We need a mini digital steering servo for 1/12-scale on-road race cars. Our racers complain that the small servos they can buy are either quick or strong, and that the steering goes vague after a few meetings. At stall it has to give 0.74 N m, which is 7.5 kg hung on a 10 mm arm. Unloaded it should turn 60 degrees in 0.13 s. I also want 0.19 N m held continuously, at least 150 degrees of travel, and no more than 1 degree of play at the shaft. It runs on 6.0 V from the receiver and may draw 9 W at stall.

It bolts to the car through four 3.9 mm holes on a 40 x 8 mm rectangle, with the body dropping between the two pairs. Keep it inside 50 x 17 x 33 mm, shaft included and lead excluded, and under 30 g. It must take the usual 23-tooth arms (5.9 mm spline, M3 screw) and plug into a standard three-pin receiver socket at 2.54 mm pitch. The tracks are indoor, dry and dusty, so it needn't be waterproof. Racers must be able to change the gears without a soldering iron.

Figure on 5,000 a year. It's a premium product: people will pay for performance, but not for decoration. We have our own moulding, machining and assembly floor, and the usual outside firms for castings, pressings, springs, gears, heat treatment, plating, electronics, motors and bearings.

**Design reasoning**

## Strong and quick from 9 W

The speed asks for 60 degrees in 0.13 s, or 77 rpm. A small 6 V motor that runs at 19,500 rpm therefore needs a reduction of about 250. At 70% gear efficiency, the stall torque then asks 0.74 / (250 x 0.7) = 4.2 mN m of the motor.

The arm's pull is 74 N at 10 mm. It acts on the spline while the last gear tooth pushes with 0.74 / 0.006 = 123 N, and both loads reach the shaft's bearings. These two cases size the output end.

I choose a coreless motor, 12 mm across and 11 mm long, at 1.5 A stalled: 6 x 1.5 = 9 W. An iron rotor of the winding's size, 9.9 x 5.9 mm, would have about 43 g mm² of inertia. The 1 g coreless rotor has 20 at most, and a steering servo reverses all the time.

## Four meshes between the mounting holes

Three meshes would need 6.3 : 1 each. With a 9-tooth pinion that means a 57-tooth wheel, which at module 0.3 is 17 mm across its pitch circle: the whole width allowed. Four meshes of 40:7, 41:9, 40:10 and 24:10 give 249.9 : 1, with no wheel over 12.7 mm.

If each gear had its own axis in a row, output and motor would stand 30.7 mm apart and the train with its motor would be 43 mm long. The holes leave only 36.1 mm between them. So the train doubles back over two pins. Gears 1 and 3 share the centre pin, 8.5 mm from the output, and gear 2 turns on a second pin 7.5 mm further on. The case becomes 33 x 15 mm.

This puts the second pin only 0.3 mm from the motor's axis. The pin stands on a tower that bridges the motor pinion, and gear 2 is shaped like a hat to cover the tower.

## Teeth that carry 123 N under 30 g

In acetal, the last mesh would bear 123 / (3.15 x 0.5) = 78 MPa before any allowance for tooth form, which is already beyond the plastic. Steel for the output gear and the two upper wheels, about 1.05 cm³, would add 5 g and take the servo to 31 g. These gears are aluminium 7075, hard anodised against wear. At stall their roots bear under 300 MPa, but the last mesh's flanks about 860, and the hard coat isn't yet shown to survive that.

The first wheel sees only 4 N, so it is acetal, which runs quietly at 3,400 rpm. Its pinion is steel, because the 1.5 mm bore leaves just 0.36 mm under the teeth. The second pin is 1.0 mm, to leave gear 2's small pinion a thicker rim.

A hob cannot run out against a wheel. Each intermediate pinion is therefore hobbed alone, its teeth are turned shorter at one end, and that end is pressed into a toothed hole in the wheel. The output gear has no small pinion, so wheel, journals, spline and sensor flats are one piece, with no joint to work loose.

Gear 3's wheel runs in a 4.2 mm neck of the output shaft, with 0.2 mm to spare. Stall torque puts 16 x 740 / (π x 4.2³) = 51 MPa of shear in the neck, with bending still to add.

## Holding the shaft against the arm

The output runs in two ball bearings whose centres are 13.35 mm apart. The upper one, 6 x 10 x 2.5, passes over the spline into the roof. The 25-degree flanks raise the tooth load to 123 / cos 25° = 136 N. If arm pull and tooth load line up, it carries 96 + 72 = 168 N against a static rating of 218 N. If they oppose, the lower one, 3 x 8 x 3, carries 22 + 64 = 86 N of its 180 N. That bends the neck by at most 32 x 86 x 8.65 / (π x 4.2³) = 102 MPa. With the shear that makes √(102² + 3 x 51²) = 135 MPa, against a yield of about 500, but fatigue at the neck's 0.5 mm fillets is still to be worked out.

Pushing an arm onto the spline must not load the small bearing. After 0.15 mm the output's hub lands on two greased ribs of the deck, while the shaft's shoulder is still 0.2 mm clear of the bearing.

The same ribs are the end stops. The controller drives 90 degrees each way. A hardened pin in the output wheel meets a rib at 95, with 0.74 / 0.0036 = 206 N at stall. With the tooth load, that puts about 185 N on the lower bearing, so it needs a higher rating or less drive there.

## One deck for every lower seat

I could stack three case sections, with the gear deck as the middle one. That gives two seams. Instead the deck sits inside a deep lower cup, and the only seam is 14.2 mm above the base. The deck carries the motor, lower bearing, both pins, sensor and stops, so their positions come from one moulding. Its rim locates the top case with 0.03 mm of play each side.

All three case mouldings are PBT with 30% glass, which suits 5,000 a year and allows thin walls. Their main walls have 0.6 degrees of draft. Four 1.6 x 20 mm screws pass up through the cup and the notched corners of the deck into the top case. The cup is 0.04 mm short, so that they clamp the deck before the seam shuts.

Brass bushes in the roof hold the upper ends of the pins. They spread the load on the plastic and give the gears a thrust face.

## Knowing where the shaft is

A sensor driven through its own gear would add backlash to the reading. I put a 5 kilohm potentiometer directly under the output. Its hollow acetal shaft grips two flats with 0.04 mm of interference.

The control board lies under the motor, whose brush housing passes through it. The motor's two terminals and the sensor's three pins solder straight in. A foam pad, squeezed from 1 to 0.7 mm, presses the board against four legs of the deck.

The three-wire lead leaves through a rubber strain relief. This slides down a slot in the cup, and a tongue of the deck closes the slot above it. No wire crosses a moving joint.

## Building and opening it

The lower bearing and pins go into the deck, then the motor from below, held by two screws from above. Gears 1 and 2 drop on from above. Output and gear 3 go down together, already in mesh. The top case follows with its bearing and bushes. From below come the sensor, the board with its lead, and the cup with its pad. The four screws close everything.

With those screws out, the top lifts off, and the output gear and gears 1 to 3 come out. The motor pinion stays pressed on its shaft under the tower, and the motor is soldered to the board.

A plain board would hide the sensor's screw, and nobody could reach the pinion without a soldering iron. So the board has a 3.1 mm hole below that screw, whose head is 2.8 mm. With the gears and the cup off, the racer takes out the motor's two screws from above and the sensor's one through the hole. Motor, pinion, sensor, board and lead then draw out downwards as one. We sell them as a spare unit, soldered together in a deck from the same mould so that they line up. Changing the motor or sensor alone still means unsoldering the board.

## Check against the brief

- **Stall torque, 0.74 N m:** to be tested. The transistor bridge leaves the motor 1.47 A, or 4.22 mN m, and 4.22 x 249.9 x 0.7 gives 0.74 N m, with no margin if the gears lose more than 30%.
- **Speed, 0.13 s:** missed. 19,500 / 249.9 = 78 rpm gives 0.128 s, which leaves little for gear friction and starting, and bringing 20 g mm² to 2,042 rad/s with 4.22 mN m alone costs up to 0.01 s. Would the buyer accept 0.15 s, if a test with the gears in confirms it, or more than 9 W at stall?
- **Continuous 0.19 N m:** to be tested for heat.
- **Travel, 150 degrees:** met, with 180.
- **Play, 1 degree:** to be tested. Tooth backlash adds up to 0.3 degrees, and the running fits bring the estimate to about 0.6. The test must also cover several meetings' driving, as teeth wear and the acetal grip on the sensor's flats relaxes.
- **Power, 9 W at 6 V:** to be tested. The motor takes 1.47 x 6 = 8.8 W and the electronics 0.1 W, which leaves only 1% for the spread in winding resistance.
- **Size:** met, at 45.2 x 15 x 29.5 mm inside 50 x 17 x 33.
- **Mass:** met, at 26 g against 30.
- **Mounting, arm and plug:** arm and plug met, with 23 teeth on 5.9 mm, M3 and 2.54 mm pitch. Mounting is open: the 33 mm body clears the 36.1 mm between the holes, but the strain relief stands 5 mm out under one ear, and the car's mount needs a gap for it. Does the buyer's car have one? If not, the lead's exit must change.
- **Gear change without soldering:** met. The output gear and gear 3 lift out together, then gear 2 and gear 1, and each can be replaced alone. The motor pinion is changed with its motor, sensor, board and lead, so a worn one costs the racer much more than a gear.
- **Dry, dusty track:** to be tested. The seam is closed but nothing is sealed.
- **Cost:** not costed.

The main weakness is that there is no clutch, so only the controller keeps a long stall from burning out the motor, and repeated full stalls give the gears a finite life, which I must work out before release. The stalled motor's 8.8 W can also burn fingers. If the sensor shows no movement while the motor is driven at more than 0.19 / 0.74 = 26%, the controller cuts it to that, or 0.19 / 0.74 x 1.47 = 0.38 A, after a time set by test, short enough to keep the case cool to the touch. From then on the arm is held with only 0.19 N m. The aluminium wheels of gears 2 and 3 are highly stressed by press fit and tooth load together, and are to be tested.

The model that follows keeps to 9 W and so still misses the speed. I won't release it until the buyer has answered on that and on the mount, the lower bearing's overload at the stops is cured, and a test has set the time for the stall cut-off.

design.py (build123d, millimetres) builds the pieces and their assembly, and ends with product, the parts list, where each made piece names the folder of its shop programs. Its other words: bodies: what moves as one, the first standing still; joins: how the copies of a body hold; joints: a tree, each at 0 in the pose drawn; stops: copies that meet at the end of a range; couples: gears, screws, belts and cables; cables: drawn only; order: each copy with the way it comes from, and how far; show: about six seconds of the product at work; part_of: the larger machine; yearly: how many are made in a year; spec: the ratings, loads, sizes and flows of such a product; drives: what moves each axis; tools: tool points with their payload. Part 1 of 2:

FILE: design.py
"""Mini digital steering servo: coreless motor, four spur meshes and a potentiometer on a deck, shut in between two moulded cups."""

import math
from typing import NamedTuple

from build123d import *


# Heights are measured from the base; x runs from the lead end to the motor end.

# Case
CASE_L, CASE_W, CASE_H = 33, 15, 26
CORNER_R = 1.2
WALL = 1
DRAFT = 0.6
MAIN_SEAM = 14.2
COVER_H = MAIN_SEAM - 0.04  # a hair short, so that the screws clamp the deck's corners before the seam shuts
SHOULDER = 24.2
ROOF_L, ROOF_W, ROOF_R, ROOF_SLOPE = 30, 14, 1.1, 20
EDGE_R, BASE_R = 0.25, 0.5
LABEL_X, LABEL_L, LABEL_W, LABEL_T = 7.3, 12, 11.8, 0.1
LABEL_RECESS, LABEL_MARGIN = 0.15, 0.2
GATE_AT, GATE_D, GATE_DEPTH = (10.9, 0), 1.5, 0.1
LIP_PLAY, LEAD_IN = 0.03, 3  # each side of the deck and its lip, and the lip's taper
LIP_T, LIP_H, LIP_GAP = 0.8, 1, 6.4  # rim of the deck, broken beside gears 1 and 2
WHEEL_ROOM_R = 6.6  # the top case's walls are eased round the wheels
RIB_T, ROOT_R, MOUTH = 0.8, 0.3, 0.3  # ribs, inside corners, and the lead-in of moulded seats
ROOF_ROOM_L, ROOF_ROOM_W = 26.4, 12

# Ears: four holes for the car's servo posts
EAR_L, EAR_W, EAR_T, EAR_Z = 45.2, 14.8, 1.9, 18.3
EAR_PITCH, EAR_HOLE = (40, 8), 3.9

# Screws: precision cross pan heads, JCIS 10-70
SCREW_D, SCREW_PILOT, SCREW_CLEAR = 1.6, 1.3, 1.7
SCREW_GRID = (29.8, 11.8)
HEAD_D, HEAD_H, HEAD_RECESS_D, HEAD_RECESS_H = 2.8, 0.8, 3.1, 0.85
LOW_HEAD_D, LOW_HEAD_H = 2.4, 0.55
CASE_SCREW_L, MOTOR_SCREW_L, POT_SCREW_L = 20, 2.5, 4
CORNER_BOSS_R, PILOT_DEPTH, TIP_ROOM = 1.55, 8.8, 0.6


class Gear(NamedTuple):
    """Involute spur teeth. thinning: taken off each tooth for backlash and coat; topping: taken off the tips."""

    module: float
    teeth: int
    pressure_angle: float
    shift: float
    thinning: float
    topping: float = 0

    @property
    def pitch_r(self):
        return self.module * self.teeth / 2

    @property
    def base_r(self):
        return self.pitch_r * math.cos(math.radians(self.pressure_angle))

    @property
    def running_r(self):
        return self.pitch_r + self.module * self.shift

    @property
    def tip_r(self):
        return self.running_r + self.module - self.topping

    @property
    def root_r(self):
        return self.running_r - 1.25 * self.module

    def half_tooth(self, r):
        """Half the angle that a tooth spans at radius r."""
        alpha, at_r = math.radians(self.pressure_angle), math.acos(min(self.base_r / r, 1))
        thickness = self.module * (math.pi / 2 + 2 * self.shift * math.tan(alpha)) - self.thinning
        return math.degrees(thickness / (2 * self.pitch_r) + math.tan(alpha) - alpha - math.tan(at_r) + at_r)


# Gear train, 5.71 x 4.56 x 4 x 2.4 = 249.9 : 1
# At stall the aluminium roots bear under 300 MPa, their flanks under 900 at the pitch point, and the acetal roots 40.
# Coated, the meshes keep 0.06, 0.03, 0.02 and 0.02 of backlash.
MOTOR_PINION, WHEEL_1 = Gear(0.3, 7, 20, 0.5, 0.01, 0.04), Gear(0.3, 40, 20, 0, 0.04)
PINION_1, WHEEL_2 = Gear(0.3, 9, 25, 0.45, 0.02, 0.045), Gear(0.3, 41, 25, -0.45, 0.04)
PINION_2, WHEEL_3 = Gear(0.3, 10, 25, 0.35, 0.045, 0.05), Gear(0.3, 40, 25, -0.35, 0.03)
PINION_3, WHEEL_4 = Gear(0.5, 10, 25, 0.3, 0.045, 0.05), Gear(0.5, 24, 25, -0.3, 0.03)
MESHES = [(MOTOR_PINION, WHEEL_1), (PINION_1, WHEEL_2), (PINION_2, WHEEL_3), (PINION_3, WHEEL_4)]
RATIOS = [wheel.teeth / pinion.teeth for pinion, wheel in MESHES]

# Axes; one half of each mould carries a case's seats, and is corrected until they lie within 0.02 of each other
OUTPUT_X = -9
CENTRE_X = OUTPUT_X + WHEEL_4.running_r + PINION_3.running_r
SECOND_X = CENTRE_X + WHEEL_3.running_r + PINION_2.running_r
MOTOR_X = CENTRE_X + WHEEL_1.running_r + MOTOR_PINION.running_r
TRAVEL, OVERRUN = 90, 5  # the controller's limit each way; braking from full speed takes 2 degrees, and the stops lie beyond

UPPER_BEARING, LOWER_BEARING = (6, 10, 2.5), (3, 8, 3)
UPPER_BEARING_Z = 22.7
SEAT_PRESS, SLIP = 0.04, 0.02
UPPER_RELIEF, DECK_HOLE_D = (8, 0.1), 4.8  # these clear the inner rings

# Deck
DECK_UNDER, DECK_TOP = 11.7, 12.9
SEAT_Z = 12.1  # the motor's face and the lower bearing bear here
LOWER_BEARING_Z = SEAT_Z - LOWER_BEARING[2]
SCREW_WAIST = (HEAD_RECESS_H + DECK_UNDER) / 2  # the screw holes under the deck are drafted both ways from here
THRUST_D, THRUST_H = 3.2, 0.2
TOWER_R, TOWER_FLAT, TOWER_WINDOW, TOWER_TOP = 2.8, 0.7, 14.85, 17.5

# Gear levels: a stack floats by END_FLOAT, and at either end of that its wheels still pass their neighbours by PASSING
END_PLAY, END_FLOAT, OUTPUT_FLOAT, PASSING = 0.05, 0.2, 0.15, 0.2
WHEEL_1_T, WHEEL_2_T, WHEEL_3_T, WHEEL_4_T, COLLAR_T = 1.3, 0.8, 2.4, 3.7, 0.3
GEAR_1_Z = DECK_TOP + THRUST_H + END_PLAY
WHEEL_2_Z = GEAR_1_Z + WHEEL_1_T + END_FLOAT + PASSING + END_PLAY
PINION_2_Z = TOWER_TOP + END_FLOAT / 2
PINION_3_Z = WHEEL_2_Z + WHEEL_2_T + END_FLOAT + PASSING
WHEEL_3_Z = UPPER_BEARING_Z - OUTPUT_FLOAT - COLLAR_T - PASSING - END_FLOAT / 2 - WHEEL_3_T
WHEEL_4_TOP = WHEEL_3_Z - END_FLOAT / 2 - PASSING
PINION_TOP = 22.25
PINION_1_L = PINION_3_Z - END_PLAY - GEAR_1_Z
WHEEL_1_WEB = (5.4, 9.4, 0.3)
HAT_D, HAT_BORE = 7.8, 6.2
HAT_H, HAT_DEPTH = WHEEL_3_Z - END_FLOAT - PASSING - WHEEL_2_Z, PINION_2_Z + MOUTH - WHEEL_2_Z
# A wheel's bore, the shortened pinion teeth that are pressed into it, how tight their tips are before any coat, and the room for the coat on their flanks
STUB_1, STUB_2, STUB_3 = (2.4, 3, 0.07, 0), (2.6, 3.2, 0.01, 0.04), (4.3, 5.3, 0.01, 0.04)
BREAK = 0.1  # chamfer on small turned edges

# Gear pins and their bushes; the second pin is thinner, to leave a rim under its pinion's teeth
CENTRE_BORE, SECOND_BORE, PIN_PLAY = 1.5, 1, 0.01
COAT_ROOM = 0.03  # the aluminium pinions are reamed this much larger, and the hard coat in their bores takes it up
CENTRE_PIN_D, SECOND_PIN_D = CENTRE_BORE - PIN_PLAY, SECOND_BORE - PIN_PLAY
PIN_PRESS = 0.01
CENTRE_PIN_L, SECOND_PIN_L, PIN_TOP = 14, 9, 24.7
BUSH_D, BUSH_PRESS, BUSH_BOSS_D = 3, 0.03, 4.8
BUSH_Z = PINION_TOP + END_FLOAT / 2
BUSH_L = CASE_H - WALL - BUSH_Z
BUSH_KNURL_L = 1.2  # the rest of the bush stays plain, as its pilot

# Output gear; the spline takes 23-tooth servo arms and their M3 screw
OUTPUT_Z, OUTPUT_TOP = 6.4, 29.5
SPLINE_D, SPLINE_ROOT_D, SPLINE_TEETH, SPLINE_L, SPLINE_CHAMFER = 5.9, 5.3, 23, 3, 0.4
SPLINE_CREST, SPLINE_FLOOR = 0.25, 0.15  # shares of the pitch
SPLINE_RELIEF_D, SPLINE_RELIEF_W = 5.1, 0.5  # the cutter runs out here
ARM_SCREW_D, ARM_SCREW_PITCH, ARM_SCREW_SINK = 3, 0.5, 3.4
ARM_THREAD_L, ARM_DRILL_L = 5, 6.2
ROOF_HOLE_D = 6.3
HUB_D, HUB_Z = 10.3, WHEEL_2_Z - END_FLOAT / 2 + OUTPUT_FLOAT
NECK_D, NECK_R, COLLAR_D = 4.2, 0.5, 6.8  # gear 3 runs in the neck
SHANK_D = 4  # passes gear 1, and ends clear of the lower bearing, which takes no thrust
KEY_D, KEY_FLATS, KEY_L = 2.8, 2, 2.5  # the end that turns the sensor

# End stops: the head of a hardened pin beds in a hollow of either rib, with 200 N at stall
STOP_BORE, STOP_PIN_PRESS, STOP_PIN_L, STOP_PIN_R = 1.5, 0.01, 4, 3.6
STOP_HEAD_D, STOP_HEAD_H = 2, 1.7
STOP_KNURL = (1, 3)  # from and to, behind the head; the knurl holds the pin, so that the hole needs no heavy press
STOP_RIB_T, STOP_HOLLOW = 3.5, 0.6
STOP_RIB_TOP = HUB_Z - OUTPUT_FLOAT  # the output's hub lands on these greased faces when an arm is pushed onto the spline

# Coreless motor; its length includes the brush housing, which passes through the board
MOTOR_D, MOTOR_L, MOTOR_CHAMFER = 12, 11, 0.5
BRUSH_HOUSING_D, BRUSH_HOUSING_H = 5.5, 1.8
CAN_L = MOTOR_L - BRUSH_HOUSING_H
MOTOR_BOSS_D, MOTOR_BOSS_H = 3.5, 0.7
MOTOR_SHAFT_D, MOTOR_SHAFT_H, MOTOR_SHAFT_PLAY = 1, 2.5, 0.03
MOTOR_FACE_T, MOTOR_CAP_T, MOTOR_SHELL_T, MOTOR_EDGE = 1.6, 0.5, 0.9, 0.2
MOTOR_HOLE_R, MOTOR_HOLE_ANGLE = 4.2, 75
MAGNET_D, MAGNET_L, WINDING_D, WINDING_T, AIR_GAP, COMMUTATOR_D = 7.8, 5.9, 9.9, 0.9, 0.15, 2
MAGNET_DEPTH, DISC_T = 2, 0.5  # magnet and winding begin behind the mounting screws' tips; the disc carries the winding
TERMINAL_D, TERMINAL_L, TERMINAL_R, TERMINAL_ANGLE = 0.6, 1.75, 4.3, 135
MOTOR_PLAY, SADDLE_H, SADDLE_ANGLE, SADDLE_WINDOW = 0.05, 7, 42, 6.4
MOTOR_PINION_L, MOTOR_PINION_PRESS = 1.65, 0.015
MOTOR_PINION_Z = SEAT_Z + MOTOR_SHAFT_H - MOTOR_PINION_L  # pressed on until the ram meets the shaft's end

# Potentiometer; its hollow acetal shaft grips the output's flats without play, and floats in its body
POT_D, POT_H, POT_PILOT_H, POT_PILOT_T = 9, 3, 0.6, 0.7
POT_Z = LOWER_BEARING_Z - POT_PILOT_H
POT_SHAFT_D, POT_GRIP, POT_FLOAT = 4.4, 0.04, 0.2
POT_ROTOR_D, POT_ROTOR_T, POT_ROTOR_Z = 7, 0.8, -1.9
POT_LUG_R, POT_LUG_ANGLE, POT_LUG_D, POT_LUG_T = 6, 35, 3.2, 0.8
POT_PIN_D, POT_PIN_Y, POT_PIN_PITCH, POT_TAB = 0.4, -5, 1.5, (4.6, 3, 1.5)
POT_PLAY = 0.05

# Control board and its pad
BOARD_Z, BOARD_T = 1.7, 0.8
BOARD_TOP = BOARD_Z + BOARD_T
BOARD_X0, BOARD_X1, BOARD_W, BOARD_NOTCH = -14.3, 15.1, 12.3, (13, 4)
TERMINAL_HOLE, SENSOR_HOLE, BOARD_HOLE = 0.9, 0.65, BRUSH_HOUSING_D + 0.4
PIN_END_Z = SEAT_Z - CAN_L - TERMINAL_L  # all five pins stand 0.55 out of the board, for the iron
LEAD_PAD_X = -12.9
PAD_X, PAD_L, PAD_W, PAD_T = -5, 14, 8, 1

# Lead and strain relief
LEAD_D, LEAD_PITCH = 1.3, 1.35
LEAD_Z = BOARD_TOP + LEAD_D / 2
SLEEVE_L, SLEEVE_W, SLEEVE_H, SLEEVE_TAPER = 5, 5.2, 2.5, 2.5
NOTCH_H = 2.25  # the deck's tongue squeezes the sleeve onto the wires
FLANGE_T, FLANGE_W, FLANGE_H = 1, 7.8, 3.4
INNER_FLANGE_T = 0.8
TONGUE_T, TONGUE_RIB_X, TONGUE_RIB_Y = 1.2, -13.1, (2.4, 3.6)  # it fills the slot above the strain relief

# Standard RC servo plug: three sockets at 2.54 for 0.64 square pins, with a key rib
PLUG_L, PLUG_W, PLUG_H, PLUG_PITCH = 14.2, 7.8, 2.6, 2.54
PLUG_AT, PLUG_ANGLE = (30.2, 10.5), -3.5
PLUG_KEY_L, PLUG_KEY_W, PLUG_KEY_T, PLUG_KEY_Z = 9.9, 0.8, 0.7, 1.4
PLUG_LATCH_X, PLUG_WINDOW_X, PLUG_WINDOW_L, PLUG_SLIT, PLUG_EDGE_SLIT = 4, 7.4, 1.6, 0.8, 0.5
PLUG_ROOM, PLUG_FRONT_T, PLUG_MOUTH, PLUG_FUNNEL = 1.8, 0.8, 1, 1.6
CONTACT_X, CONTACT_W, CONTACT_T, CRIMP_L = 1.5, 1.76, 0.18, 4.5

SLOPE = math.tan(math.radians(DRAFT))
LEAD_WALL_X = -CASE_L / 2 + SLOPE * (MAIN_SEAM - LEAD_Z)
SLOT_W = SLEEVE_W + 2 * SLOPE * (MAIN_SEAM - LEAD_Z)  # at the seam
UP = (Align.CENTER, Align.CENTER, Align.MIN)
DOWN = (Align.CENTER, Align.CENTER, Align.MAX)


def polar(r, angle):
    return r * math.cos(math.radians(angle)), r * math.sin(math.radians(angle))


def level(z):
    return Plane.XY.offset(z)


SCREWS_AT = [(i * SCREW_GRID[0] / 2, j * SCREW_GRID[1] / 2) for i in (-1, 1) for j in (-1, 1)]
MOTOR_SCREWS_AT = [polar(MOTOR_HOLE_R, side * MOTOR_HOLE_ANGLE) for side in (-1, 1)]
POT_LUG_AT = polar(POT_LUG_R, POT_LUG_ANGLE)
POT_SCREW_AT = (OUTPUT_X + POT_LUG_AT[0], POT_LUG_AT[1])
TERMINALS_AT = [polar(TERMINAL_R, side * TERMINAL_ANGLE) for side in (1, -1)]


# Outlines that several pieces share

def case_outline(inset=0):
    with BuildSketch() as outline:
        RectangleRounded(CASE_L - 2 * inset, CASE_W - 2 * inset, CORNER_R - inset)
    return outline.sketch


def room_outline(inset, boss_r=CORNER_BOSS_R):
    """The inside of the case, between its four screw bosses."""
    with BuildSketch() as outline:
        Rectangle(CASE_L - 2 * inset, CASE_W - 2 * inset)
        with GridLocations(SCREW_GRID[0] + 2 * boss_r, SCREW_GRID[1] + 2 * boss_r, 2, 2):
            RectangleRounded(4 * boss_r, 4 * boss_r, boss_r, mode=Mode.SUBTRACT)
        fillet([v for v in outline.vertices() if abs(v.X) > CASE_L / 2 - inset - 0.01 or abs(v.Y) > CASE_W / 2 - inset - 0.01], EDGE_R)
    return outline.sketch


def drafted_room(z0, z1, closer=0, boss_r=CORNER_BOSS_R, draft=DRAFT):
    """That outline as a solid that narrows from z0 to z1; closer keeps it off walls and bosses alike."""
    lean = abs(z1 - z0) * math.tan(math.radians(draft))
    with BuildPart() as room:
        for z, off in ((z0, closer), (z1, closer + lean)):
            with BuildSketch(level(z)):
                add(room_outline(WALL + off, boss_r + off))
        loft(ruled=True)
        fillet(room.faces().sort_by_distance((0, 0, z1))[0].edges(), 2 * BREAK)
    return room.part


def turned(profile):
    """Half section (radius, height) of a round piece, ready to revolve; a third number rounds that corner."""
    with BuildSketch(Plane.XZ) as section:
        Polygon(*(corner[:2] for corner in profile), align=None)
        for r, z, radius in (corner for corner in profile if len(corner) == 3):
            fillet(section.vertices().sort_by_distance((r, z, 0))[0], radius)
    return section.sketch


def tooth_gaps(gear):
    """All the gaps of a gear, with a tooth on +x."""
    half_pitch = 180 / gear.teeth
    foot, top = max(gear.base_r, gear.root_r + 0.25 * gear.module), gear.tip_r + 0.01
    radii = [foot + (top - foot) * (k / 4) ** 1.5 for k in range(5)]
    with BuildSketch() as gap:
        with BuildLine():
            for side in (1, -1):
                flank = [polar(r, side * (half_pitch - gear.half_tooth(r))) for r in radii]
                Spline(*flank)
                Line(flank[-1], (top + gear.module, 0))
            ThreePointArc(flank[0], (gear.root_r, 0), (flank[0][0], -flank[0][1]))
        make_face()
    with BuildSketch() as gaps:
        with PolarLocations(0, gear.teeth, start_angle=half_pitch):
            add(gap.sketch)
    return gaps.sketch


def socket_points(pinion, stub):
    """Corners of the toothed hole that grips a pinion's shortened teeth; each flat floor presses on the middle of a round tip."""
    bore_d, stub_d, tight, room = stub
    pocket = pinion._replace(thinning=pinion.thinning - room)
    inner, floor = bore_d / 2, (stub_d - tight) / 2
    corner = pocket.half_tooth(floor)
    flank = [(r, pocket.half_tooth(r)) for r in (inner, (inner + floor) / 2)] + [(floor / math.cos(math.radians(corner)), corner)]
    tooth = [(r, -angle) for r, angle in flank] + flank[::-1]
    return [polar(r, 360 * k / pinion.teeth + angle) for k in range(pinion.teeth) for r, angle in tooth]


def socket(pinion, stub):
    with BuildSketch() as hole:
        Polygon(*socket_points(pinion, stub), align=None)
    return hole.sketch


def spline_groove(k):
    """Corners of the k-th groove of the spline, from crest to crest."""
    corners = [(SPLINE_D, SPLINE_CREST / 2), (SPLINE_ROOT_D, (1 - SPLINE_FLOOR) / 2), (SPLINE_ROOT_D, (1 + SPLINE_FLOOR) / 2), (SPLINE_D, 1 - SPLINE_CREST / 2)]
    return [polar(d / 2, 360 * (k + share) / SPLINE_TEETH) for d, share in corners]


# Case mouldings

def make_top_case():
    """Gear housing with the ears and the raised roof; origin in the main seam."""
    ear, shoulder, top = (z - MAIN_SEAM for z in (EAR_Z, SHOULDER, CASE_H))
    seat, bush = UPPER_BEARING_Z - MAIN_SEAM, BUSH_Z - MAIN_SEAM
    _, bearing_d, bearing_w = UPPER_BEARING
    with BuildPart() as room:
        add(drafted_room(0, shoulder - WALL))
        with BuildSketch(level(shoulder - WALL)):
            RectangleRounded(ROOF_ROOM_L, ROOF_ROOM_W, ROOF_R)
        extrude(amount=top - shoulder, taper=ROOF_SLOPE / 2)
        fillet(room.edges().group_by(Axis.Z)[-1], ROOT_R)
        with Locations((OUTPUT_X, 0), (CENTRE_X, 0), (SECOND_X, 0)):
            Cone(WHEEL_ROOM_R, WHEEL_ROOM_R - SLOPE * seat, seat, align=UP)
        # Bearing block and the two bush bosses hang from the roof
        with BuildSketch(level(top)):
            with Locations((OUTPUT_X, 0)):
                reach, side = CENTRE_X - OUTPUT_X - BUSH_D / 2, CASE_W / 2
                Polygon((-side, -side), (WALL, -side), (reach, -BUSH_D / 2), (reach, BUSH_D / 2), (WALL, side), (-side, side), align=None)
        extrude(amount=seat - top, taper=DRAFT, mode=Mode.SUBTRACT)
        with Locations((CENTRE_X, 0, bush), (SECOND_X, 0, bush)):
            Cone(BUSH_BOSS_D / 2, BUSH_BOSS_D / 2 + EDGE_R, top - bush, align=UP, mode=Mode.SUBTRACT)
    with BuildPart() as case:
        with BuildSketch(level(ear)):
            add(case_outline())
        extrude(amount=shoulder - ear, taper=DRAFT)
        fillet(case.edges().group_by(Axis.Z)[-1], EDGE_R)
        with BuildSketch(level(ear)):
            add(case_outline())
        extrude(amount=-ear, taper=DRAFT)
        with BuildSketch(level(shoulder)):
            RectangleRounded(ROOF_L, ROOF_W, ROOF_R)
        extrude(amount=top - shoulder, taper=ROOF_SLOPE)
        fillet(case.edges().group_by(Axis.Z)[-1], EDGE_R)
        # Ears
        with BuildSketch(level(ear)):
            RectangleRounded(EAR_L, EAR_W, CORNER_R)
        extrude(amount=EAR_T, taper=DRAFT)
        with Locations(level(ear)), GridLocations(*EAR_PITCH, 2, 2):
            Cone(EAR_HOLE / 2, EAR_HOLE / 2 + SLOPE * EAR_T, EAR_T, align=UP, mode=Mode.SUBTRACT)
        add(room.part, mode=Mode.SUBTRACT)
        # Label recess
        with BuildSketch(level(top)):
            with Locations((LABEL_X, 0)):
                RectangleRounded(LABEL_L, LABEL_W, 2 * EDGE_R)
        extrude(amount=-LABEL_RECESS, mode=Mode.SUBTRACT)
        # Bearing seat, relief for the inner ring, and the hole for the shaft
        with Locations((OUTPUT_X, 0, seat)):
            Cylinder((bearing_d - SEAT_PRESS) / 2, bearing_w, align=UP, mode=Mode.SUBTRACT)
            Cone(bearing_d / 2 + MOUTH, bearing_d / 2 - BREAK, MOUTH + BREAK, align=UP, mode=Mode.SUBTRACT)
            Cylinder(UPPER_RELIEF[0] / 2, bearing_w + UPPER_RELIEF[1], align=UP, mode=Mode.SUBTRACT)
            Cylinder(ROOF_HOLE_D / 2, top - seat, align=UP, mode=Mode.SUBTRACT)
        # Bush seats and screw pilots, each with a lead-in
        with Locations((CENTRE_X, 0, bush), (SECOND_X, 0, bush)):
            Cylinder((BUSH_D - BUSH_PRESS) / 2, BUSH_L, align=UP, mode=Mode.SUBTRACT)
            Cone(BUSH_D / 2 + MOUTH / 2, BUSH_D / 2 - BREAK, MOUTH + BREAK, align=UP, mode=Mode.SUBTRACT)
        with Locations(*SCREWS_AT):
            lean = SLOPE * PILOT_DEPTH / 2
            Cone(SCREW_PILOT / 2 + lean, SCREW_PILOT / 2 - lean, PILOT_DEPTH, align=UP, mode=Mode.SUBTRACT)
            Cone(SCREW_CLEAR / 2, SCREW_PILOT / 2, MOUTH, align=UP, mode=Mode.SUBTRACT)
    return case.part


def rim_inside(part=1):
    """The deck's face within that share of its rim, and the gap in the rim beside gear 1."""
    rim = LIP_PLAY + part * LIP_T
    with BuildSketch() as outline:
        add(room_outline(WALL + rim, CORNER_BOSS_R + rim))
        with Locations((CENTRE_X, 0)):
            Rectangle(LIP_GAP, CASE_W)
    return outline.sketch


def motor_window():
    """Half section of the hole that centres the motor and runs on up into the tower, round its pinion."""
    r = (MOTOR_BOSS_D + MOTOR_PLAY) / 2
    return [(r, SEAT_Z), (r, DECK_TOP), (r - MOTOR_PLAY, TOWER_WINDOW), (0, TOWER_WINDOW)]


def make_middle_case():
    """Gear deck, sunk in the bottom cover and clamped by its four corners; the motor, lower bearing and sensor hang from it. Origin as the product's."""
    pocket_r, saddle_end = MOTOR_D / 2 + MOTOR_PLAY, SEAT_Z - SADDLE_H
    seat_r, centre_seat = (LOWER_BEARING[1] - SEAT_PRESS) / 2, PIN_TOP - CENTRE_PIN_L
    with BuildPart() as tongue:
        outside, inside, side = -CASE_L / 2, -CASE_L / 2 + WALL + LIP_PLAY, SLOT_W / 2 - LIP_PLAY
        rib_in, rib_out = TONGUE_RIB_Y
        half = [(outside, side), (inside, side), (inside, rib_out), (TONGUE_RIB_X, rib_out), (TONGUE_RIB_X, rib_in), (outside + TONGUE_T + RIB_T, rib_in), (outside + TONGUE_T, rib_in - RIB_T)]
        with BuildSketch(level(MAIN_SEAM)):
            Polygon(*[(x, -y) for x, y in half], *half[::-1], align=None)
        extrude(amount=BOARD_TOP - MAIN_SEAM, taper=DRAFT)
        # Its end bears on the strain relief's sleeve, and its two ribs pass the inner flange to bear on the board
        with Locations((LEAD_WALL_X + WALL, 0, LEAD_Z + NOTCH_H / 2)):
            Box(2 * WALL, CASE_W, CASE_H, align=(Align.MAX, Align.CENTER, Align.MAX), mode=Mode.SUBTRACT)
        with Locations((LEAD_WALL_X + WALL, 0, LEAD_Z + FLANGE_H / 2 + PASSING)):
            Box(INNER_FLANGE_T + 2 * END_PLAY, CASE_W, CASE_H, align=(Align.MIN, Align.CENTER, Align.MAX), mode=Mode.SUBTRACT)
    with BuildPart() as saddles:
        reach, side = polar(MOTOR_D, SADDLE_ANGLE)
        for way, end in ((-1, saddle_end), (1, BOARD_TOP)):
            with BuildSketch(level(DECK_UNDER)):
                Circle(pocket_r + WALL + BREAK)
                Polygon((0, 0), (way * reach, -way * side), (way * reach, way * side), align=None, mode=Mode.INTERSECT)
                Circle(pocket_r, mode=Mode.SUBTRACT)
            extrude(amount=end - DECK_UNDER, taper=DRAFT)
        # The far saddle ends in two legs on the board
        with Locations((0, 0, saddle_end)):
            Box(2 * MOTOR_D, SADDLE_WINDOW, SADDLE_H, align=DOWN, mode=Mode.SUBTRACT)
    with BuildPart() as case:
        add(drafted_room(MAIN_SEAM, DECK_UNDER, closer=LIP_PLAY, boss_r=SCREW_CLEAR / 2))
        add(tongue.part)
        # The lip enters the top case
        add(drafted_room(MAIN_SEAM, MAIN_SEAM + LIP_H, closer=LIP_PLAY, draft=LEAD_IN))
        with BuildSketch(level(DECK_TOP)):
            add(rim_inside())
        extrude(amount=CASE_H, mode=Mode.SUBTRACT)
        with Locations(((CENTRE_X + SECOND_X) / 2, 0, WHEEL_2_Z - END_FLOAT / 2 - PASSING)):
            Box(SECOND_X - CENTRE_X + LIP_GAP, CASE_W, CASE_H, align=UP, mode=Mode.SUBTRACT)
        # Stop ribs, whose tops take the output's thrust, and the thrust face under gear 1
        stop_x, stop_y = polar(STOP_PIN_R, 180 - TRAVEL - OVERRUN)
        rib_w = CASE_W / 2 - WALL - LIP_T / 2 - DECK_HOLE_D / 2
        with BuildSketch(level(DECK_TOP)):
            with Locations((OUTPUT_X + stop_x + STOP_HEAD_D / 2 - STOP_HOLLOW, 0)), GridLocations(0, DECK_HOLE_D + rib_w, 1, 2):
                Rectangle(STOP_RIB_T, rib_w, align=(Align.MIN, Align.CENTER))
            with Locations((OUTPUT_X + stop_x, 0)), GridLocations(0, 2 * stop_y, 1, 2):
                Circle(STOP_HEAD_D / 2, mode=Mode.SUBTRACT)
            with Locations((CENTRE_X, 0)):
                Circle(WHEEL_1.tip_r + PASSING, mode=Mode.SUBTRACT)
        extrude(amount=STOP_RIB_TOP - DECK_TOP)
        with Locations((CENTRE_X, 0, DECK_TOP)):
            Cylinder(THRUST_D / 2, THRUST_H, align=UP)
        # Tower that carries the second pin over the motor pinion; its flat lets gear 1 drop straight past
        with BuildSketch(level(DECK_TOP)):
            with Locations((SECOND_X, 0)):
                Circle(TOWER_R)
            with Locations((MOTOR_X - TOWER_FLAT, 0)):
                Rectangle(TOWER_R, 2 * TOWER_R, align=(Align.MAX, Align.CENTER), mode=Mode.SUBTRACT)
        extrude(amount=TOWER_TOP - DECK_TOP, taper=DRAFT)
        # Underneath: the motor's saddles, a boss round the centre pin, the lower bearing's block and the sensor's screw boss
        with Locations((MOTOR_X, 0)):
            add(saddles.part)
        with BuildSketch(level(DECK_UNDER)):
            with Locations((CENTRE_X, 0)):
                Circle(THRUST_D / 2)
            with Locations((MOTOR_X, 0)):
                Circle(pocket_r + BREAK, mode=Mode.SUBTRACT)
        extrude(amount=centre_seat - RIB_T - DECK_UNDER)
        for at, r in (((OUTPUT_X, 0), LOWER_BEARING[1] / 2 + WALL), (POT_SCREW_AT, POT_LUG_D / 2)):
            with Locations((*at, POT_Z)):
                Cone(r, r + SLOPE * (DECK_UNDER - POT_Z), DECK_UNDER - POT_Z, align=UP)
        # Motor seat and window
        with BuildPart(mode=Mode.PRIVATE) as motor_room:
            revolve(turned([(0, DECK_UNDER), (pocket_r, DECK_UNDER), (pocket_r - SEAT_Z + DECK_UNDER, SEAT_Z), *motor_window()]), Axis.Z)
        with Locations((MOTOR_X, 0)):
            add(motor_room.part, mode=Mode.SUBTRACT)
            with Locations(level(DECK_UNDER)), Locations(*MOTOR_SCREWS_AT):
                Cylinder(SCREW_CLEAR / 2, DECK_TOP - DECK_UNDER, align=UP, mode=Mode.SUBTRACT)
        # Seat of the lower bearing, whose mouth also centres the sensor, and the sensor's screw hole
        with Locations((OUTPUT_X, 0, POT_Z)):
            Cylinder(seat_r, SEAT_Z - POT_Z, align=UP, mode=Mode.SUBTRACT)
            Cone(seat_r + MOUTH, seat_r, MOUTH, align=UP, mode=Mode.SUBTRACT)
            Cylinder(DECK_HOLE_D / 2, DECK_TOP - POT_Z, align=UP, mode=Mode.SUBTRACT)
        with Locations((*POT_SCREW_AT, POT_Z)):
            Cylinder(SCREW_PILOT / 2, POT_SCREW_L - POT_LUG_T + TIP_ROOM, align=UP, mode=Mode.SUBTRACT)
        # Seats of the two pins
        for x, d, length, mouth in ((CENTRE_X, CENTRE_PIN_D, CENTRE_PIN_L, DECK_TOP + THRUST_H), (SECOND_X, SECOND_PIN_D, SECOND_PIN_L, TOWER_TOP)):
            with Locations((x, 0, PIN_TOP - length)):
                Cylinder((d - PIN_PRESS) / 2, length, align=UP, mode=Mode.SUBTRACT)
            with Locations((x, 0, mouth)):
                Cone(d / 2 - BREAK, d / 2 + BREAK, 2 * BREAK, align=DOWN, mode=Mode.SUBTRACT)
    return case.part


def make_bottom_cover():
    """Deep cup from the base to the seam, with open corner recesses for the screw heads; origin under its middle."""
    with BuildPart() as room:
        add(drafted_room(MAIN_SEAM, WALL))
        # Each corner boss has a foot that keeps the wall whole over the screw head's recess, and ends clear of the board
        with BuildSketch():
            with GridLocations(SCREW_GRID[0] + HEAD_RECESS_D, SCREW_GRID[1] + HEAD_RECESS_D, 2, 2):
                RectangleRounded(2 * (HEAD_RECESS_D + RIB_T), 2 * (HEAD_RECESS_D + RIB_T), HEAD_RECESS_D / 2 + RIB_T)
        extrude(amount=BOARD_Z - PASSING, mode=Mode.SUBTRACT)
        # The bosses stop under the deck
        with BuildSketch(level(MAIN_SEAM)):
            Rectangle(CASE_L - 2 * WALL, CASE_W - 2 * WALL)
        extrude(amount=DECK_UNDER - MAIN_SEAM, taper=DRAFT)
    with BuildPart() as cover:
        with BuildSketch(level(COVER_H)):
            add(case_outline())
        extrude(amount=-COVER_H, taper=DRAFT)
        fillet(cover.edges().group_by(Axis.Z)[0], BASE_R)
        add(room.part, mode=Mode.SUBTRACT)
        with BuildSketch():
            with GridLocations(SCREW_GRID[0] + HEAD_RECESS_D, SCREW_GRID[1] + HEAD_RECESS_D, 2, 2):
                RectangleRounded(2 * HEAD_RECESS_D, 2 * HEAD_RECESS_D, HEAD_RECESS_D / 2)
        extrude(amount=HEAD_RECESS_H, mode=Mode.SUBTRACT)
        with Locations(level(SCREW_WAIST)), Locations(*SCREWS_AT):
            Cone(SCREW_CLEAR / 2, SCREW_CLEAR / 2 + SLOPE * (MAIN_SEAM - SCREW_WAIST), MAIN_SEAM - SCREW_WAIST, align=UP, mode=Mode.SUBTRACT)
            Cone(SCREW_CLEAR / 2 + SLOPE * SCREW_WAIST, SCREW_CLEAR / 2, SCREW_WAIST, align=DOWN, mode=Mode.SUBTRACT)
        with Locations(GATE_AT):
            Cylinder(GATE_D / 2, GATE_DEPTH, align=UP, mode=Mode.SUBTRACT)
        # Relief for the stub of the deck's gate
        with Locations((CASE_L / 2 - WALL, 0, MAIN_SEAM)):
            Box(3 * GATE_DEPTH, 2 * GATE_D, WALL, align=DOWN, mode=Mode.SUBTRACT)
        # Slot in the end wall, down which the strain relief slides
        with BuildSketch(Plane.YZ.offset(-CASE_L / 2)) as slot:
            floor = LEAD_Z - NOTCH_H / 2
            Polygon((-SLEEVE_W / 2, floor), (SLEEVE_W / 2, floor), (SLOT_W / 2, MAIN_SEAM), (-SLOT_W / 2, MAIN_SEAM), align=None)
            fillet(slot.vertices().group_by(Axis.Y)[0], BASE_R)
        extrude(amount=2 * WALL, mode=Mode.SUBTRACT)
    return cover.part


def make_label():
    """Self-adhesive film, blank."""
    with BuildPart() as label:
        with BuildSketch():
            RectangleRounded(LABEL_L - 2 * LABEL_MARGIN, LABEL_W - 2 * LABEL_MARGIN, 2 * EDGE_R)
        extrude(amount=LABEL_T)
    return label.part


def make_insulating_pad():
    """Self-adhesive foam on the floor, clear of the solder joints; squeezed by 30%, it presses the board up against the deck's legs."""
    with BuildPart() as pad:
        with BuildSketch():
            RectangleRounded(PAD_L, PAD_W, BASE_R)
        extrude(amount=PAD_T)
    return pad.part


def wire_slot():
    """Three joined holes that grip the flat lead, across the strain relief's axis."""
    with BuildSketch(Plane.YZ) as slot:
        with GridLocations(LEAD_PITCH, 0, 3, 1):
            Circle(LEAD_D / 2)
        Rectangle(2 * LEAD_PITCH, 0.7 * LEAD_D)
    return slot.sketch


def make_strain_relief():
    """Flat sleeve with a flange on each side of the case wall; origin on the wall's outer face."""
    with BuildPart() as relief:
        with BuildSketch(Plane.YZ.offset(-FLANGE_T - END_PLAY / 2)):
            RectangleRounded(FLANGE_W, FLANGE_H, RIB_T)
        extrude(amount=FLANGE_T)
        fillet(relief.edges().group_by(Axis.X)[0], EDGE_R)
        for amount, taper in ((FLANGE_T - SLEEVE_L, SLEEVE_TAPER), (FLANGE_T + WALL + INNER_FLANGE_T, 0)):
            with BuildSketch(Plane.YZ.offset(-FLANGE_T)):
                RectangleRounded(SLEEVE_W, SLEEVE_H, BASE_R)
            extrude(amount=amount, taper=taper)
        with BuildSketch(Plane.YZ.offset(WALL + END_PLAY / 2)):
            RectangleRounded(FLANGE_W, FLANGE_H, RIB_T)
        extrude(amount=INNER_FLANGE_T)
        extrude(wire_slot(), amount=SLEEVE_L, both=True, mode=Mode.SUBTRACT)
    return relief.part


# Gears

def output_lower_profile():
    """Outside of the output gear's blank, from the sensor's end up to the wheel's rim."""
    key, shoulder, hub, wheel = KEY_L, SEAT_Z + OUTPUT_FLOAT + PASSING - OUTPUT_Z, HUB_Z - OUTPUT_Z, WHEEL_4_TOP - WHEEL_4_T - OUTPUT_Z
    journal, tip = (LOWER_BEARING[0] - SLIP / 2) / 2, WHEEL_4.tip_r
    return [(KEY_D / 2 - MOUTH, 0), (KEY_D / 2, MOUTH), (KEY_D / 2, key), (journal, key + MOUTH), (journal, shoulder), (SHANK_D / 2, shoulder), (SHANK_D / 2, hub, ROOT_R),
            (HUB_D / 2 - BREAK, hub), (HUB_D / 2, hub + BREAK), (HUB_D / 2, wheel), (tip - 2 * BREAK, wheel), (tip, wheel + 2 * BREAK)]


def output_upper_profile():
    """The rest of it, from the rim to the spline's end."""
    wheel_top, collar, top = (z - OUTPUT_Z for z in (WHEEL_4_TOP, UPPER_BEARING_Z, OUTPUT_TOP))
    relief, tip, journal = top - SPLINE_L - SPLINE_RELIEF_W, WHEEL_4.tip_r, (UPPER_BEARING[0] - SLIP / 2) / 2
    return [(tip, wheel_top - BREAK), (tip - BREAK, wheel_top), (NECK_D / 2, wheel_top, NECK_R), (NECK_D / 2, collar - COLLAR_T, NECK_R), (COLLAR_D / 2, collar - COLLAR_T), (COLLAR_D / 2, collar),
            (journal, collar), (journal, relief - 2 * BREAK), (SPLINE_D / 2, relief - BREAK), (SPLINE_D / 2, relief), (SPLINE_RELIEF_D / 2, relief), (SPLINE_RELIEF_D / 2, top - SPLINE_L),
            (SPLINE_D / 2, top - SPLINE_L), (SPLINE_D / 2, top - SPLINE_CHAMFER), (SPLINE_D / 2 - SPLINE_CHAMFER, top)]


def make_output_gear():
    """Last wheel, both journals, the spline and the sensor's flats in one piece; origin at its lower end."""
    hub, wheel_top, top = (z - OUTPUT_Z for z in (HUB_Z, WHEEL_4_TOP, OUTPUT_TOP))
    with BuildPart() as gear:
        revolve(turned([(0, 0), *output_lower_profile(), *output_upper_profile(), (0, top)]), Axis.Z)
        extrude(tooth_gaps(WHEEL_4), amount=wheel_top, mode=Mode.SUBTRACT)
        with BuildSketch(level(top)):
            with PolarLocations(0, SPLINE_TEETH):
                Polygon(*spline_groove(0), polar(SPLINE_D / 2 + SPLINE_CHAMFER, 180 / SPLINE_TEETH), align=None)
        extrude(amount=-SPLINE_L, mode=Mode.SUBTRACT)
        # Tapped hole for the arm's screw
        drill_r = (ARM_SCREW_D - ARM_SCREW_PITCH) / 2
        point = drill_r / math.tan(math.radians(70))
        revolve(turned([(0, top), (0, top - ARM_DRILL_L - point), (drill_r, top - ARM_DRILL_L), (drill_r, top - ARM_THREAD_L), (ARM_SCREW_D / 2, top - ARM_THREAD_L),
                        (ARM_SCREW_D / 2, top - (ARM_SCREW_SINK - ARM_SCREW_D) / 2), (ARM_SCREW_SINK / 2, top)]), Axis.Z, mode=Mode.SUBTRACT)
        # Flats for the sensor, and the stop pin's hole with its lead-in
        with GridLocations(0, KEY_FLATS + KEY_D, 1, 2):
            Box(2 * KEY_D, KEY_D, KEY_L, align=UP, mode=Mode.SUBTRACT)
        with Locations((-STOP_PIN_R, 0, hub)):
            Cylinder(STOP_BORE / 2, wheel_top - hub, align=UP, mode=Mode.SUBTRACT)
            Cone(STOP_BORE / 2 + BREAK, STOP_BORE / 2, BREAK, align=UP, mode=Mode.SUBTRACT)
    return gear.part


def pinion_profile(gear, stub, stub_l, length):
    """Outside of a pinion's blank, from the shortened end that enters the wheel, if it has one."""
    start = [(stub[1] / 2 - BREAK, 0), (stub[1] / 2, BREAK), (stub[1] / 2, stub_l), (gear.tip_r, stub_l)] if stub else [(gear.tip_r - BREAK, 0), (gear.tip_r, BREAK)]
    return [*start, (gear.tip_r, length - BREAK), (gear.tip_r - BREAK, length)]


def pinion(gear, stub, stub_l, length, bore_d):
    bore_r = bore_d / 2
    with BuildPart() as part:
        bore = [(bore_r + BREAK, length), (bore_r, length - BREAK), (bore_r, BREAK), (bore_r + BREAK, 0)]
        revolve(turned([*pinion_profile(gear, stub, stub_l, length), *bore]), Axis.Z)
        extrude(tooth_gaps(gear), amount=length, mode=Mode.SUBTRACT)
    return part.part


MOTOR_PINION_SIZES = (MOTOR_PINION, None, 0, MOTOR_PINION_L, MOTOR_SHAFT_D - MOTOR_PINION_PRESS)
PINION_1_SIZES = (PINION_1, STUB_1, WHEEL_1_T, PINION_1_L, CENTRE_BORE)
PINION_2_SIZES = (PINION_2, STUB_2, WHEEL_2_Z + HAT_H - PINION_2_Z, PINION_TOP - PINION_2_Z, SECOND_BORE + COAT_ROOM)
PINION_3_SIZES = (PINION_3, STUB_3, PINION_TOP - WHEEL_3_Z, PINION_TOP - PINION_3_Z, CENTRE_BORE + COAT_ROOM)


def make_motor_pinion():
    return pinion(*MOTOR_PINION_SIZES)


def make_first_pinion():
    """Steel, as the centre pin leaves it a thin rim."""
    return pinion(*PINION_1_SIZES)


def make_second_pinion():
    return pinion(*PINION_2_SIZES)


def make_third_pinion():
    return pinion(*PINION_3_SIZES)


def make_first_wheel():
    """The one plastic gear, quiet at motor speed."""
    web_inside, web_outside, web_depth = WHEEL_1_WEB
    with BuildPart() as wheel:
        Cylinder(WHEEL_1.tip_r, WHEEL_1_T, align=UP)
        extrude(tooth_gaps(WHEEL_1), amount=WHEEL_1_T, mode=Mode.SUBTRACT)
        extrude(socket(PINION_1, STUB_1), amount=WHEEL_1_T, mode=Mode.SUBTRACT)
        with BuildSketch(level(WHEEL_1_T)):
            Circle(web_outside / 2)
            Circle(web_inside / 2, mode=Mode.SUBTRACT)
        extrude(amount=-web_depth, mode=Mode.SUBTRACT)
    return wheel.part


def make_second_wheel():
    """Hat-shaped wheel that covers the deck's tower."""
    with BuildPart() as wheel:
        Cylinder(WHEEL_2.tip_r, WHEEL_2_T, align=UP)
        extrude(tooth_gaps(WHEEL_2), amount=WHEEL_2_T, mode=Mode.SUBTRACT)
        Cylinder(HAT_D / 2, HAT_H, align=UP)
        chamfer(wheel.edges().group_by(Axis.Z)[-1], 3 * BREAK)
        Cylinder(HAT_BORE / 2, HAT_DEPTH, align=UP, mode=Mode.SUBTRACT)
        extrude(socket(PINION_2, STUB_2), amount=HAT_H, mode=Mode.SUBTRACT)
    return wheel.part


def make_third_wheel():
    with BuildPart() as wheel:
        Cylinder(WHEEL_3.tip_r, WHEEL_3_T, align=UP)
        chamfer(wheel.edges().filter_by(GeomType.CIRCLE), BREAK)
        extrude(tooth_gaps(WHEEL_3), amount=WHEEL_3_T, mode=Mode.SUBTRACT)
        extrude(socket(PINION_3, STUB_3), amount=WHEEL_3_T, mode=Mode.SUBTRACT)
    return wheel.part


def pin(d, length):
    with BuildPart() as part:
        Cylinder(d / 2, length, align=UP)
        chamfer(part.edges().filter_by(GeomType.CIRCLE), d / 10)
    return part.part


def make_centre_pin():
    return pin(CENTRE_PIN_D, CENTRE_PIN_L)


def make_second_pin():
    return pin(SECOND_PIN_D, SECOND_PIN_L)


def stop_pin_profile():
    """Half section from the head's face to the point."""
    head_r, r, length = STOP_HEAD_D / 2, (STOP_BORE + STOP_PIN_PRESS) / 2, STOP_HEAD_H + STOP_PIN_L
    return [(0, 0), (head_r - BREAK, 0), (head_r, BREAK), (head_r, STOP_HEAD_H), (r, STOP_HEAD_H), (r, length - 2 * BREAK), (r - 2 * BREAK, length), (0, length)]


def make_stop_pin():
    """Knurled, and pressed into the output gear up to its head."""
    with BuildPart() as part:
        revolve(turned(stop_pin_profile()), Axis.Z)
    return part.part


def pin_bush(bore_d):
    """Holds a pin's upper end in the roof, knurled next to its lower face, which is the gear's thrust face."""
    bore_r = bore_d / 2
    with BuildPart() as bush:
        revolve(turned([(bore_r + 2 * BREAK, 0), (BUSH_D / 2, 0), (BUSH_D / 2, BUSH_L - 2 * BREAK), (BUSH_D / 2 - 2 * BREAK, BUSH_L), (bore_r, BUSH_L), (bore_r, 2 * BREAK)]), Axis.Z)
    return bush.part


def make_centre_bush():
    return pin_bush(CENTRE_BORE)


def make_second_bush():
    return pin_bush(SECOND_BORE)


# Control board

def board_corners():
    (notch_x, notch_y), side = BOARD_NOTCH, BOARD_W / 2
    half = [(BOARD_X0, notch_y), (-notch_x, notch_y), (-notch_x, side), (notch_x, side), (notch_x, notch_y), (BOARD_X1, notch_y)]
    return [(x, -y) for x, y in half] + half[::-1]


def board_outline():
    with BuildSketch() as outline:
        Polygon(*board_corners(), align=None)
        fillet(outline.vertices(), BASE_R)
        with Locations((MOTOR_X, 0)):
            Circle(BOARD_HOLE / 2, mode=Mode.SUBTRACT)
    return outline.sketch


def make_control_board():
    """Goes onto the motor's two pins and the potentiometer's three in one stroke."""
    with BuildPart() as board:
        extrude(board_outline(), amount=BOARD_T)
        with Locations((MOTOR_X, 0)), Locations(*TERMINALS_AT):
            Cylinder(TERMINAL_HOLE / 2, BOARD_T, align=UP, mode=Mode.SUBTRACT)
        with Locations((OUTPUT_X, POT_PIN_Y)), GridLocations(POT_PIN_PITCH, 0, 3, 1):
            Cylinder(SENSOR_HOLE / 2, BOARD_T, align=UP, mode=Mode.SUBTRACT)
        # The sensor's screw comes out through here, so that motor, sensor and board can be changed as one
        with Locations(POT_SCREW_AT):
            Cylinder(HEAD_RECESS_D / 2, BOARD_T, align=UP, mode=Mode.SUBTRACT)
    return board.part


# Bought parts

def bearing_ring(sizes, outer):
    """One ring of an open ball bearing; the row of balls and its cage go with the inner one as a plain ring."""
    bore, outside, width = sizes
    section, track_r = (outside - bore) / 2, (outside + bore) / 4
    ring_t, ball_r = 0.28 * section, 0.3 * section
    inside_r = outside / 2 - ring_t if outer else bore / 2
    with BuildPart() as ring:
        Cylinder(inside_r + ring_t, width, align=UP)
        Cylinder(inside_r, width, align=UP, mode=Mode.SUBTRACT)
        chamfer(ring.edges().filter_by(GeomType.CIRCLE).group_by(SortBy.RADIUS)[-1 if outer else 0], BREAK)
        with Locations((0, 0, width / 2)):
            if outer:
                Torus(track_r, ball_r + SLIP, mode=Mode.SUBTRACT)
            else:
                Torus(track_r, ball_r)
    return ring.part


def make_upper_outer_ring():
    return bearing_ring(UPPER_BEARING, outer=True)


def make_upper_inner_ring():
    return bearing_ring(UPPER_BEARING, outer=False)


def make_lower_outer_ring():
    return bearing_ring(LOWER_BEARING, outer=True)


def make_lower_inner_ring():
    return bearing_ring(LOWER_BEARING, outer=False)

def make_motor_stator():
    """Can, fixed magnet, sleeve bearings and the insulating end cap with its brush housing; origin on the mounting face."""
    r, bore_r, shell_r, housing_r = MOTOR_D / 2, (MOTOR_SHAFT_D + MOTOR_SHAFT_PLAY) / 2, MOTOR_D / 2 - MOTOR_SHELL_T, BRUSH_HOUSING_D / 2
    magnet_top, cap, floor = -MAGNET_DEPTH, MOTOR_CAP_T - CAN_L, MOTOR_CAP_T - MOTOR_L
    with BuildPart() as stator:
        revolve(turned([(bore_r, MOTOR_BOSS_H), (MOTOR_BOSS_D / 2 - MOTOR_EDGE, MOTOR_BOSS_H), (MOTOR_BOSS_D / 2, MOTOR_BOSS_H - MOTOR_EDGE), (MOTOR_BOSS_D / 2, 0), (r - MOTOR_CHAMFER, 0), (r, -MOTOR_CHAMFER),
                        (r, MOTOR_EDGE - CAN_L), (r - MOTOR_EDGE, -CAN_L), (housing_r, -CAN_L), (housing_r, MOTOR_EDGE - MOTOR_L), (housing_r - MOTOR_EDGE, -MOTOR_L), (bore_r, -MOTOR_L), (bore_r, floor),
                        (housing_r - MOTOR_CAP_T, floor), (housing_r - MOTOR_CAP_T, cap), (shell_r, cap), (shell_r, -MOTOR_FACE_T), (MOTOR_BOSS_D / 2, -MOTOR_FACE_T),
                        (MOTOR_BOSS_D / 2, magnet_top), (MAGNET_D / 2, magnet_top), (MAGNET_D / 2, magnet_top - MAGNET_L), (bore_r, magnet_top - MAGNET_L)]), Axis.Z)
        with Locations(*MOTOR_SCREWS_AT):
            Cylinder(SCREW_D / 2, MOTOR_FACE_T + AIR_GAP, align=DOWN, mode=Mode.SUBTRACT)
        with Locations((0, 0, -CAN_L)), Locations(*TERMINALS_AT):
            Cylinder(TERMINAL_D / 2, TERMINAL_L, align=DOWN)
    return stator.part


def make_motor_rotor():
    """Shaft, commutator and self-supporting cup winding; the shaft's rear end lies open, for the anvil when the pinion is pressed on."""
    shaft_r, cup_r, commutator_r = MOTOR_SHAFT_D / 2, WINDING_D / 2, COMMUTATOR_D / 2
    rim, floor = -MAGNET_DEPTH, MOTOR_CAP_T - MOTOR_L + END_PLAY
    disc = rim - MAGNET_L - AIR_GAP
    with BuildPart() as rotor:
        revolve(turned([(0, MOTOR_SHAFT_H), (shaft_r - BREAK, MOTOR_SHAFT_H), (shaft_r, MOTOR_SHAFT_H - BREAK), (shaft_r, disc), (cup_r - WINDING_T, disc), (cup_r - WINDING_T, rim), (cup_r, rim),
                        (cup_r, disc - DISC_T), (commutator_r, disc - DISC_T), (commutator_r, floor), (shaft_r, floor), (shaft_r, MOTOR_EDGE - MOTOR_L), (0, MOTOR_EDGE - MOTOR_L)]), Axis.Z)
    return rotor.part


def make_potentiometer_body():
    """Round body with a screw lug, three stiff pins, and a pilot ring that also shuts the lower bearing in; origin on the mounting face."""
    pilot_r = (LOWER_BEARING[1] - SEAT_PRESS - POT_PLAY) / 2
    tab_w, tab_l, tab_t = POT_TAB
    with BuildPart() as body:
        Cylinder(POT_D / 2, POT_H, align=DOWN)
        Cylinder(pilot_r, POT_PILOT_H, align=UP)
        chamfer(body.edges().group_by(Axis.Z)[-1], BREAK)
        Cylinder(pilot_r - POT_PILOT_T, POT_PILOT_H, align=UP, mode=Mode.SUBTRACT)
        with BuildSketch():
            with Locations(polar(POT_LUG_R - POT_LUG_D / 2, POT_LUG_ANGLE)):
                SlotCenterToCenter(POT_LUG_D, POT_LUG_D, rotation=POT_LUG_ANGLE)
            with Locations(POT_LUG_AT):
                Circle(SCREW_CLEAR / 2, mode=Mode.SUBTRACT)
        extrude(amount=-POT_LUG_T)
        with Locations((0, POT_PIN_Y - 2 * POT_PIN_D, -POT_H)):
            Box(tab_w, tab_l, tab_t, align=(Align.CENTER, Align.MIN, Align.MIN))
        with Locations((0, POT_PIN_Y, -POT_H)), GridLocations(POT_PIN_PITCH, 0, 3, 1):
            Cylinder(POT_PIN_D / 2, POT_Z - POT_H - PIN_END_Z, align=DOWN)
        with Locations((0, 0, POT_ROTOR_Z - POT_FLOAT)):
            Cylinder(POT_ROTOR_D / 2 + POT_FLOAT, POT_ROTOR_T + 2 * POT_FLOAT, align=UP, mode=Mode.SUBTRACT)
        Cylinder((POT_SHAFT_D + POT_FLOAT) / 2, POT_H, align=DOWN, mode=Mode.SUBTRACT)
    return body.part


def make_potentiometer_shaft():
    """Hollow shaft with the wiper's disc; a funnel leads the output's flats into its socket."""
    with BuildPart() as shaft:
        Cylinder(POT_SHAFT_D / 2, POT_H - POT_FLOAT, align=DOWN)
        with Locations((0, 0, POT_ROTOR_Z)):
            Cylinder(POT_ROTOR_D / 2, POT_ROTOR_T, align=UP)
        with BuildSketch():
            Circle((KEY_D + POT_PLAY) / 2)
            Rectangle(2 * KEY_D, KEY_FLATS - POT_GRIP, mode=Mode.INTERSECT)
        extrude(amount=-POT_H, mode=Mode.SUBTRACT)
        chamfer(shaft.faces().sort_by(Axis.Z)[-1].inner_wires()[0].edges(), MOUTH)
    return shaft.part


def screw(length, head_d, head_h):
    """Cross-recessed pan head; origin under the head, shank toward -z."""
    with BuildPart() as part:
        Cylinder(head_d / 2, head_h, align=UP)
        fillet(part.edges().group_by(Axis.Z)[-1], EDGE_R)
        Cylinder(SCREW_D / 2, length, align=DOWN)
        chamfer(part.edges().group_by(Axis.Z)[0], 2 * BREAK)
        for plane in (Plane.XZ, Plane.YZ):
            with BuildSketch(plane):
                Polygon((-0.3 * head_d, head_h), (-0.1 * head_d, 0), (0.1 * head_d, 0), (0.3 * head_d, head_h), align=None)
            extrude(amount=0.06 * head_d, both=True, mode=Mode.SUBTRACT)
    return part.part


def make_case_screw():
    return screw(CASE_SCREW_L, HEAD_D, HEAD_H)


def make_motor_screw():
    return screw(MOTOR_SCREW_L, LOW_HEAD_D, LOW_HEAD_H)


def make_sensor_screw():
    return screw(POT_SCREW_L, HEAD_D, HEAD_H)


def make_plug_housing():
    """Three ways, each under a latch finger; origin under the wire end."""
    along = (Align.MIN, Align.CENTER, Align.CENTER)
    skin = (PLUG_H - PLUG_ROOM) / 2
    with BuildPart() as plug:
        with Locations((0, 0, PLUG_H / 2)):
            Box(PLUG_L, PLUG_W, PLUG_H, align=along)
        chamfer(plug.edges().group_by(Axis.X)[-1], EDGE_R)
        with BuildSketch(level(PLUG_KEY_Z)):
            with Locations((PLUG_L - PLUG_KEY_L, PLUG_W / 2)):
                Polygon((0, 0), (PLUG_KEY_L - EDGE_R, 0), (PLUG_KEY_L - EDGE_R, PLUG_KEY_W / 2), (PLUG_KEY_L - PLUG_FRONT_T, PLUG_KEY_W), (0, PLUG_KEY_W), align=None)
        extrude(amount=PLUG_KEY_T)
        with Locations((0, 0, PLUG_H / 2)), GridLocations(0, PLUG_PITCH, 1, 3):
            Box(PLUG_L - PLUG_FRONT_T, PLUG_ROOM, PLUG_ROOM, align=along, mode=Mode.SUBTRACT)
            Box(PLUG_L, PLUG_MOUTH, PLUG_MOUTH, align=along, mode=Mode.SUBTRACT)
        with BuildSketch(Plane.YZ.offset(PLUG_L)):
            with Locations((0, PLUG_H / 2)), GridLocations(PLUG_PITCH, 0, 3, 1):
                Rectangle(PLUG_FUNNEL, PLUG_FUNNEL)
        extrude(amount=-PLUG_FRONT_T / 2, taper=40, mode=Mode.SUBTRACT)
        with BuildSketch(level(PLUG_H)):
            with Locations((PLUG_WINDOW_X, 0)):
                Rectangle(PLUG_WINDOW_L, PLUG_W - 2 * EDGE_R, align=along[:2])
            with Locations((PLUG_LATCH_X, 0)), GridLocations(0, PLUG_PITCH, 1, 2):
                Rectangle(PLUG_WINDOW_X - PLUG_LATCH_X, PLUG_SLIT, align=along[:2])
            with Locations((PLUG_LATCH_X, 0)), GridLocations(0, PLUG_W - 2 * EDGE_R - PLUG_EDGE_SLIT, 1, 2):
                Rectangle(PLUG_WINDOW_X - PLUG_LATCH_X, PLUG_EDGE_SLIT, align=along[:2])
        extrude(amount=-skin - BREAK, mode=Mode.SUBTRACT)
    return plug.part


def make_socket_contact():
    """Box socket with its crimp barrel; origin at the wire end."""
    length = PLUG_L - PLUG_FRONT_T - CONTACT_X
    with BuildPart() as contact:
        with BuildSketch(Plane.YZ):
            RectangleRounded(CONTACT_W, CONTACT_W, EDGE_R)
            Rectangle(CONTACT_W - 2 * CONTACT_T, CONTACT_W - 2 * CONTACT_T, mode=Mode.SUBTRACT)
        extrude(amount=length)
        with Locations((CRIMP_L, 0, 0)):
            Box(1, CONTACT_W, CONTACT_W / 2, align=(Align.MIN, Align.CENTER, Align.MIN), mode=Mode.SUBTRACT)
    return contact.part


# Places

def in_mesh(left, angle, right):
    """Angle of the gear on the +x side of a mesh, from that of its mate."""
    return (180 + 180 / right.teeth - angle * left.teeth / right.teeth) % (360 / right.teeth)


GEAR_3_ANGLE = in_mesh(WHEEL_4, 0, PINION_3)
GEAR_2_ANGLE = in_mesh(WHEEL_3, GEAR_3_ANGLE, PINION_2)
GEAR_1_ANGLE = in_mesh(WHEEL_2, GEAR_2_ANGLE + 180, PINION_1) + 180
MOTOR_ANGLE = in_mesh(WHEEL_1, GEAR_1_ANGLE, MOTOR_PINION)
PLUG = Location((*PLUG_AT, 0), (0, 0, PLUG_ANGLE))
FLIPPED = (180, 0, 0)

# The lead's middle wire, from the board round the back of the case: x, y, z, heading, roll of the ribbon, pitch of its wires
FLOOR = LEAD_D / 2
LEAD_LOOP = [(-35, 16, 126), (-40, 26, 92), (-31.5, 34.5, 0), (-23, 26, -88), (-19.5, 17.5, -52), (-10, 12.3, -8), (13, 10.7, -3)]
LEAD_ROUTE = [(LEAD_PAD_X, 0, LEAD_Z, 180, 0, LEAD_PITCH), (LEAD_WALL_X - SLEEVE_L + 0.5, 0, LEAD_Z, 180, 0, LEAD_PITCH), (-27.2, 4.6, 1.7, 118, -48, LEAD_PITCH),
              *[(x, y, FLOOR, heading, 0, LEAD_PITCH) for x, y, heading in LEAD_LOOP], (21, 10.6, 0.8, 0, 0, 1.6)]


def lead_wire(way):
    """Points of one wire of the lead; way is -1, 0 or 1, from the left of the ribbon to its right."""
    points = []
    for x, y, z, heading, roll, pitch in LEAD_ROUTE:
        across, drop = polar(way * pitch, roll)
        dx, dy = polar(across, heading - 90)
        points.append(["case", [x + dx, y + dy, z - drop], [*polar(1, heading), 0]])
    for x in (0, CONTACT_X + CRIMP_L - 1):
        points.append(["case", list((PLUG * Pos(x, -way * PLUG_PITCH, PLUG_H / 2)).position), [*polar(1, PLUG_ANGLE), 0]])
    return points
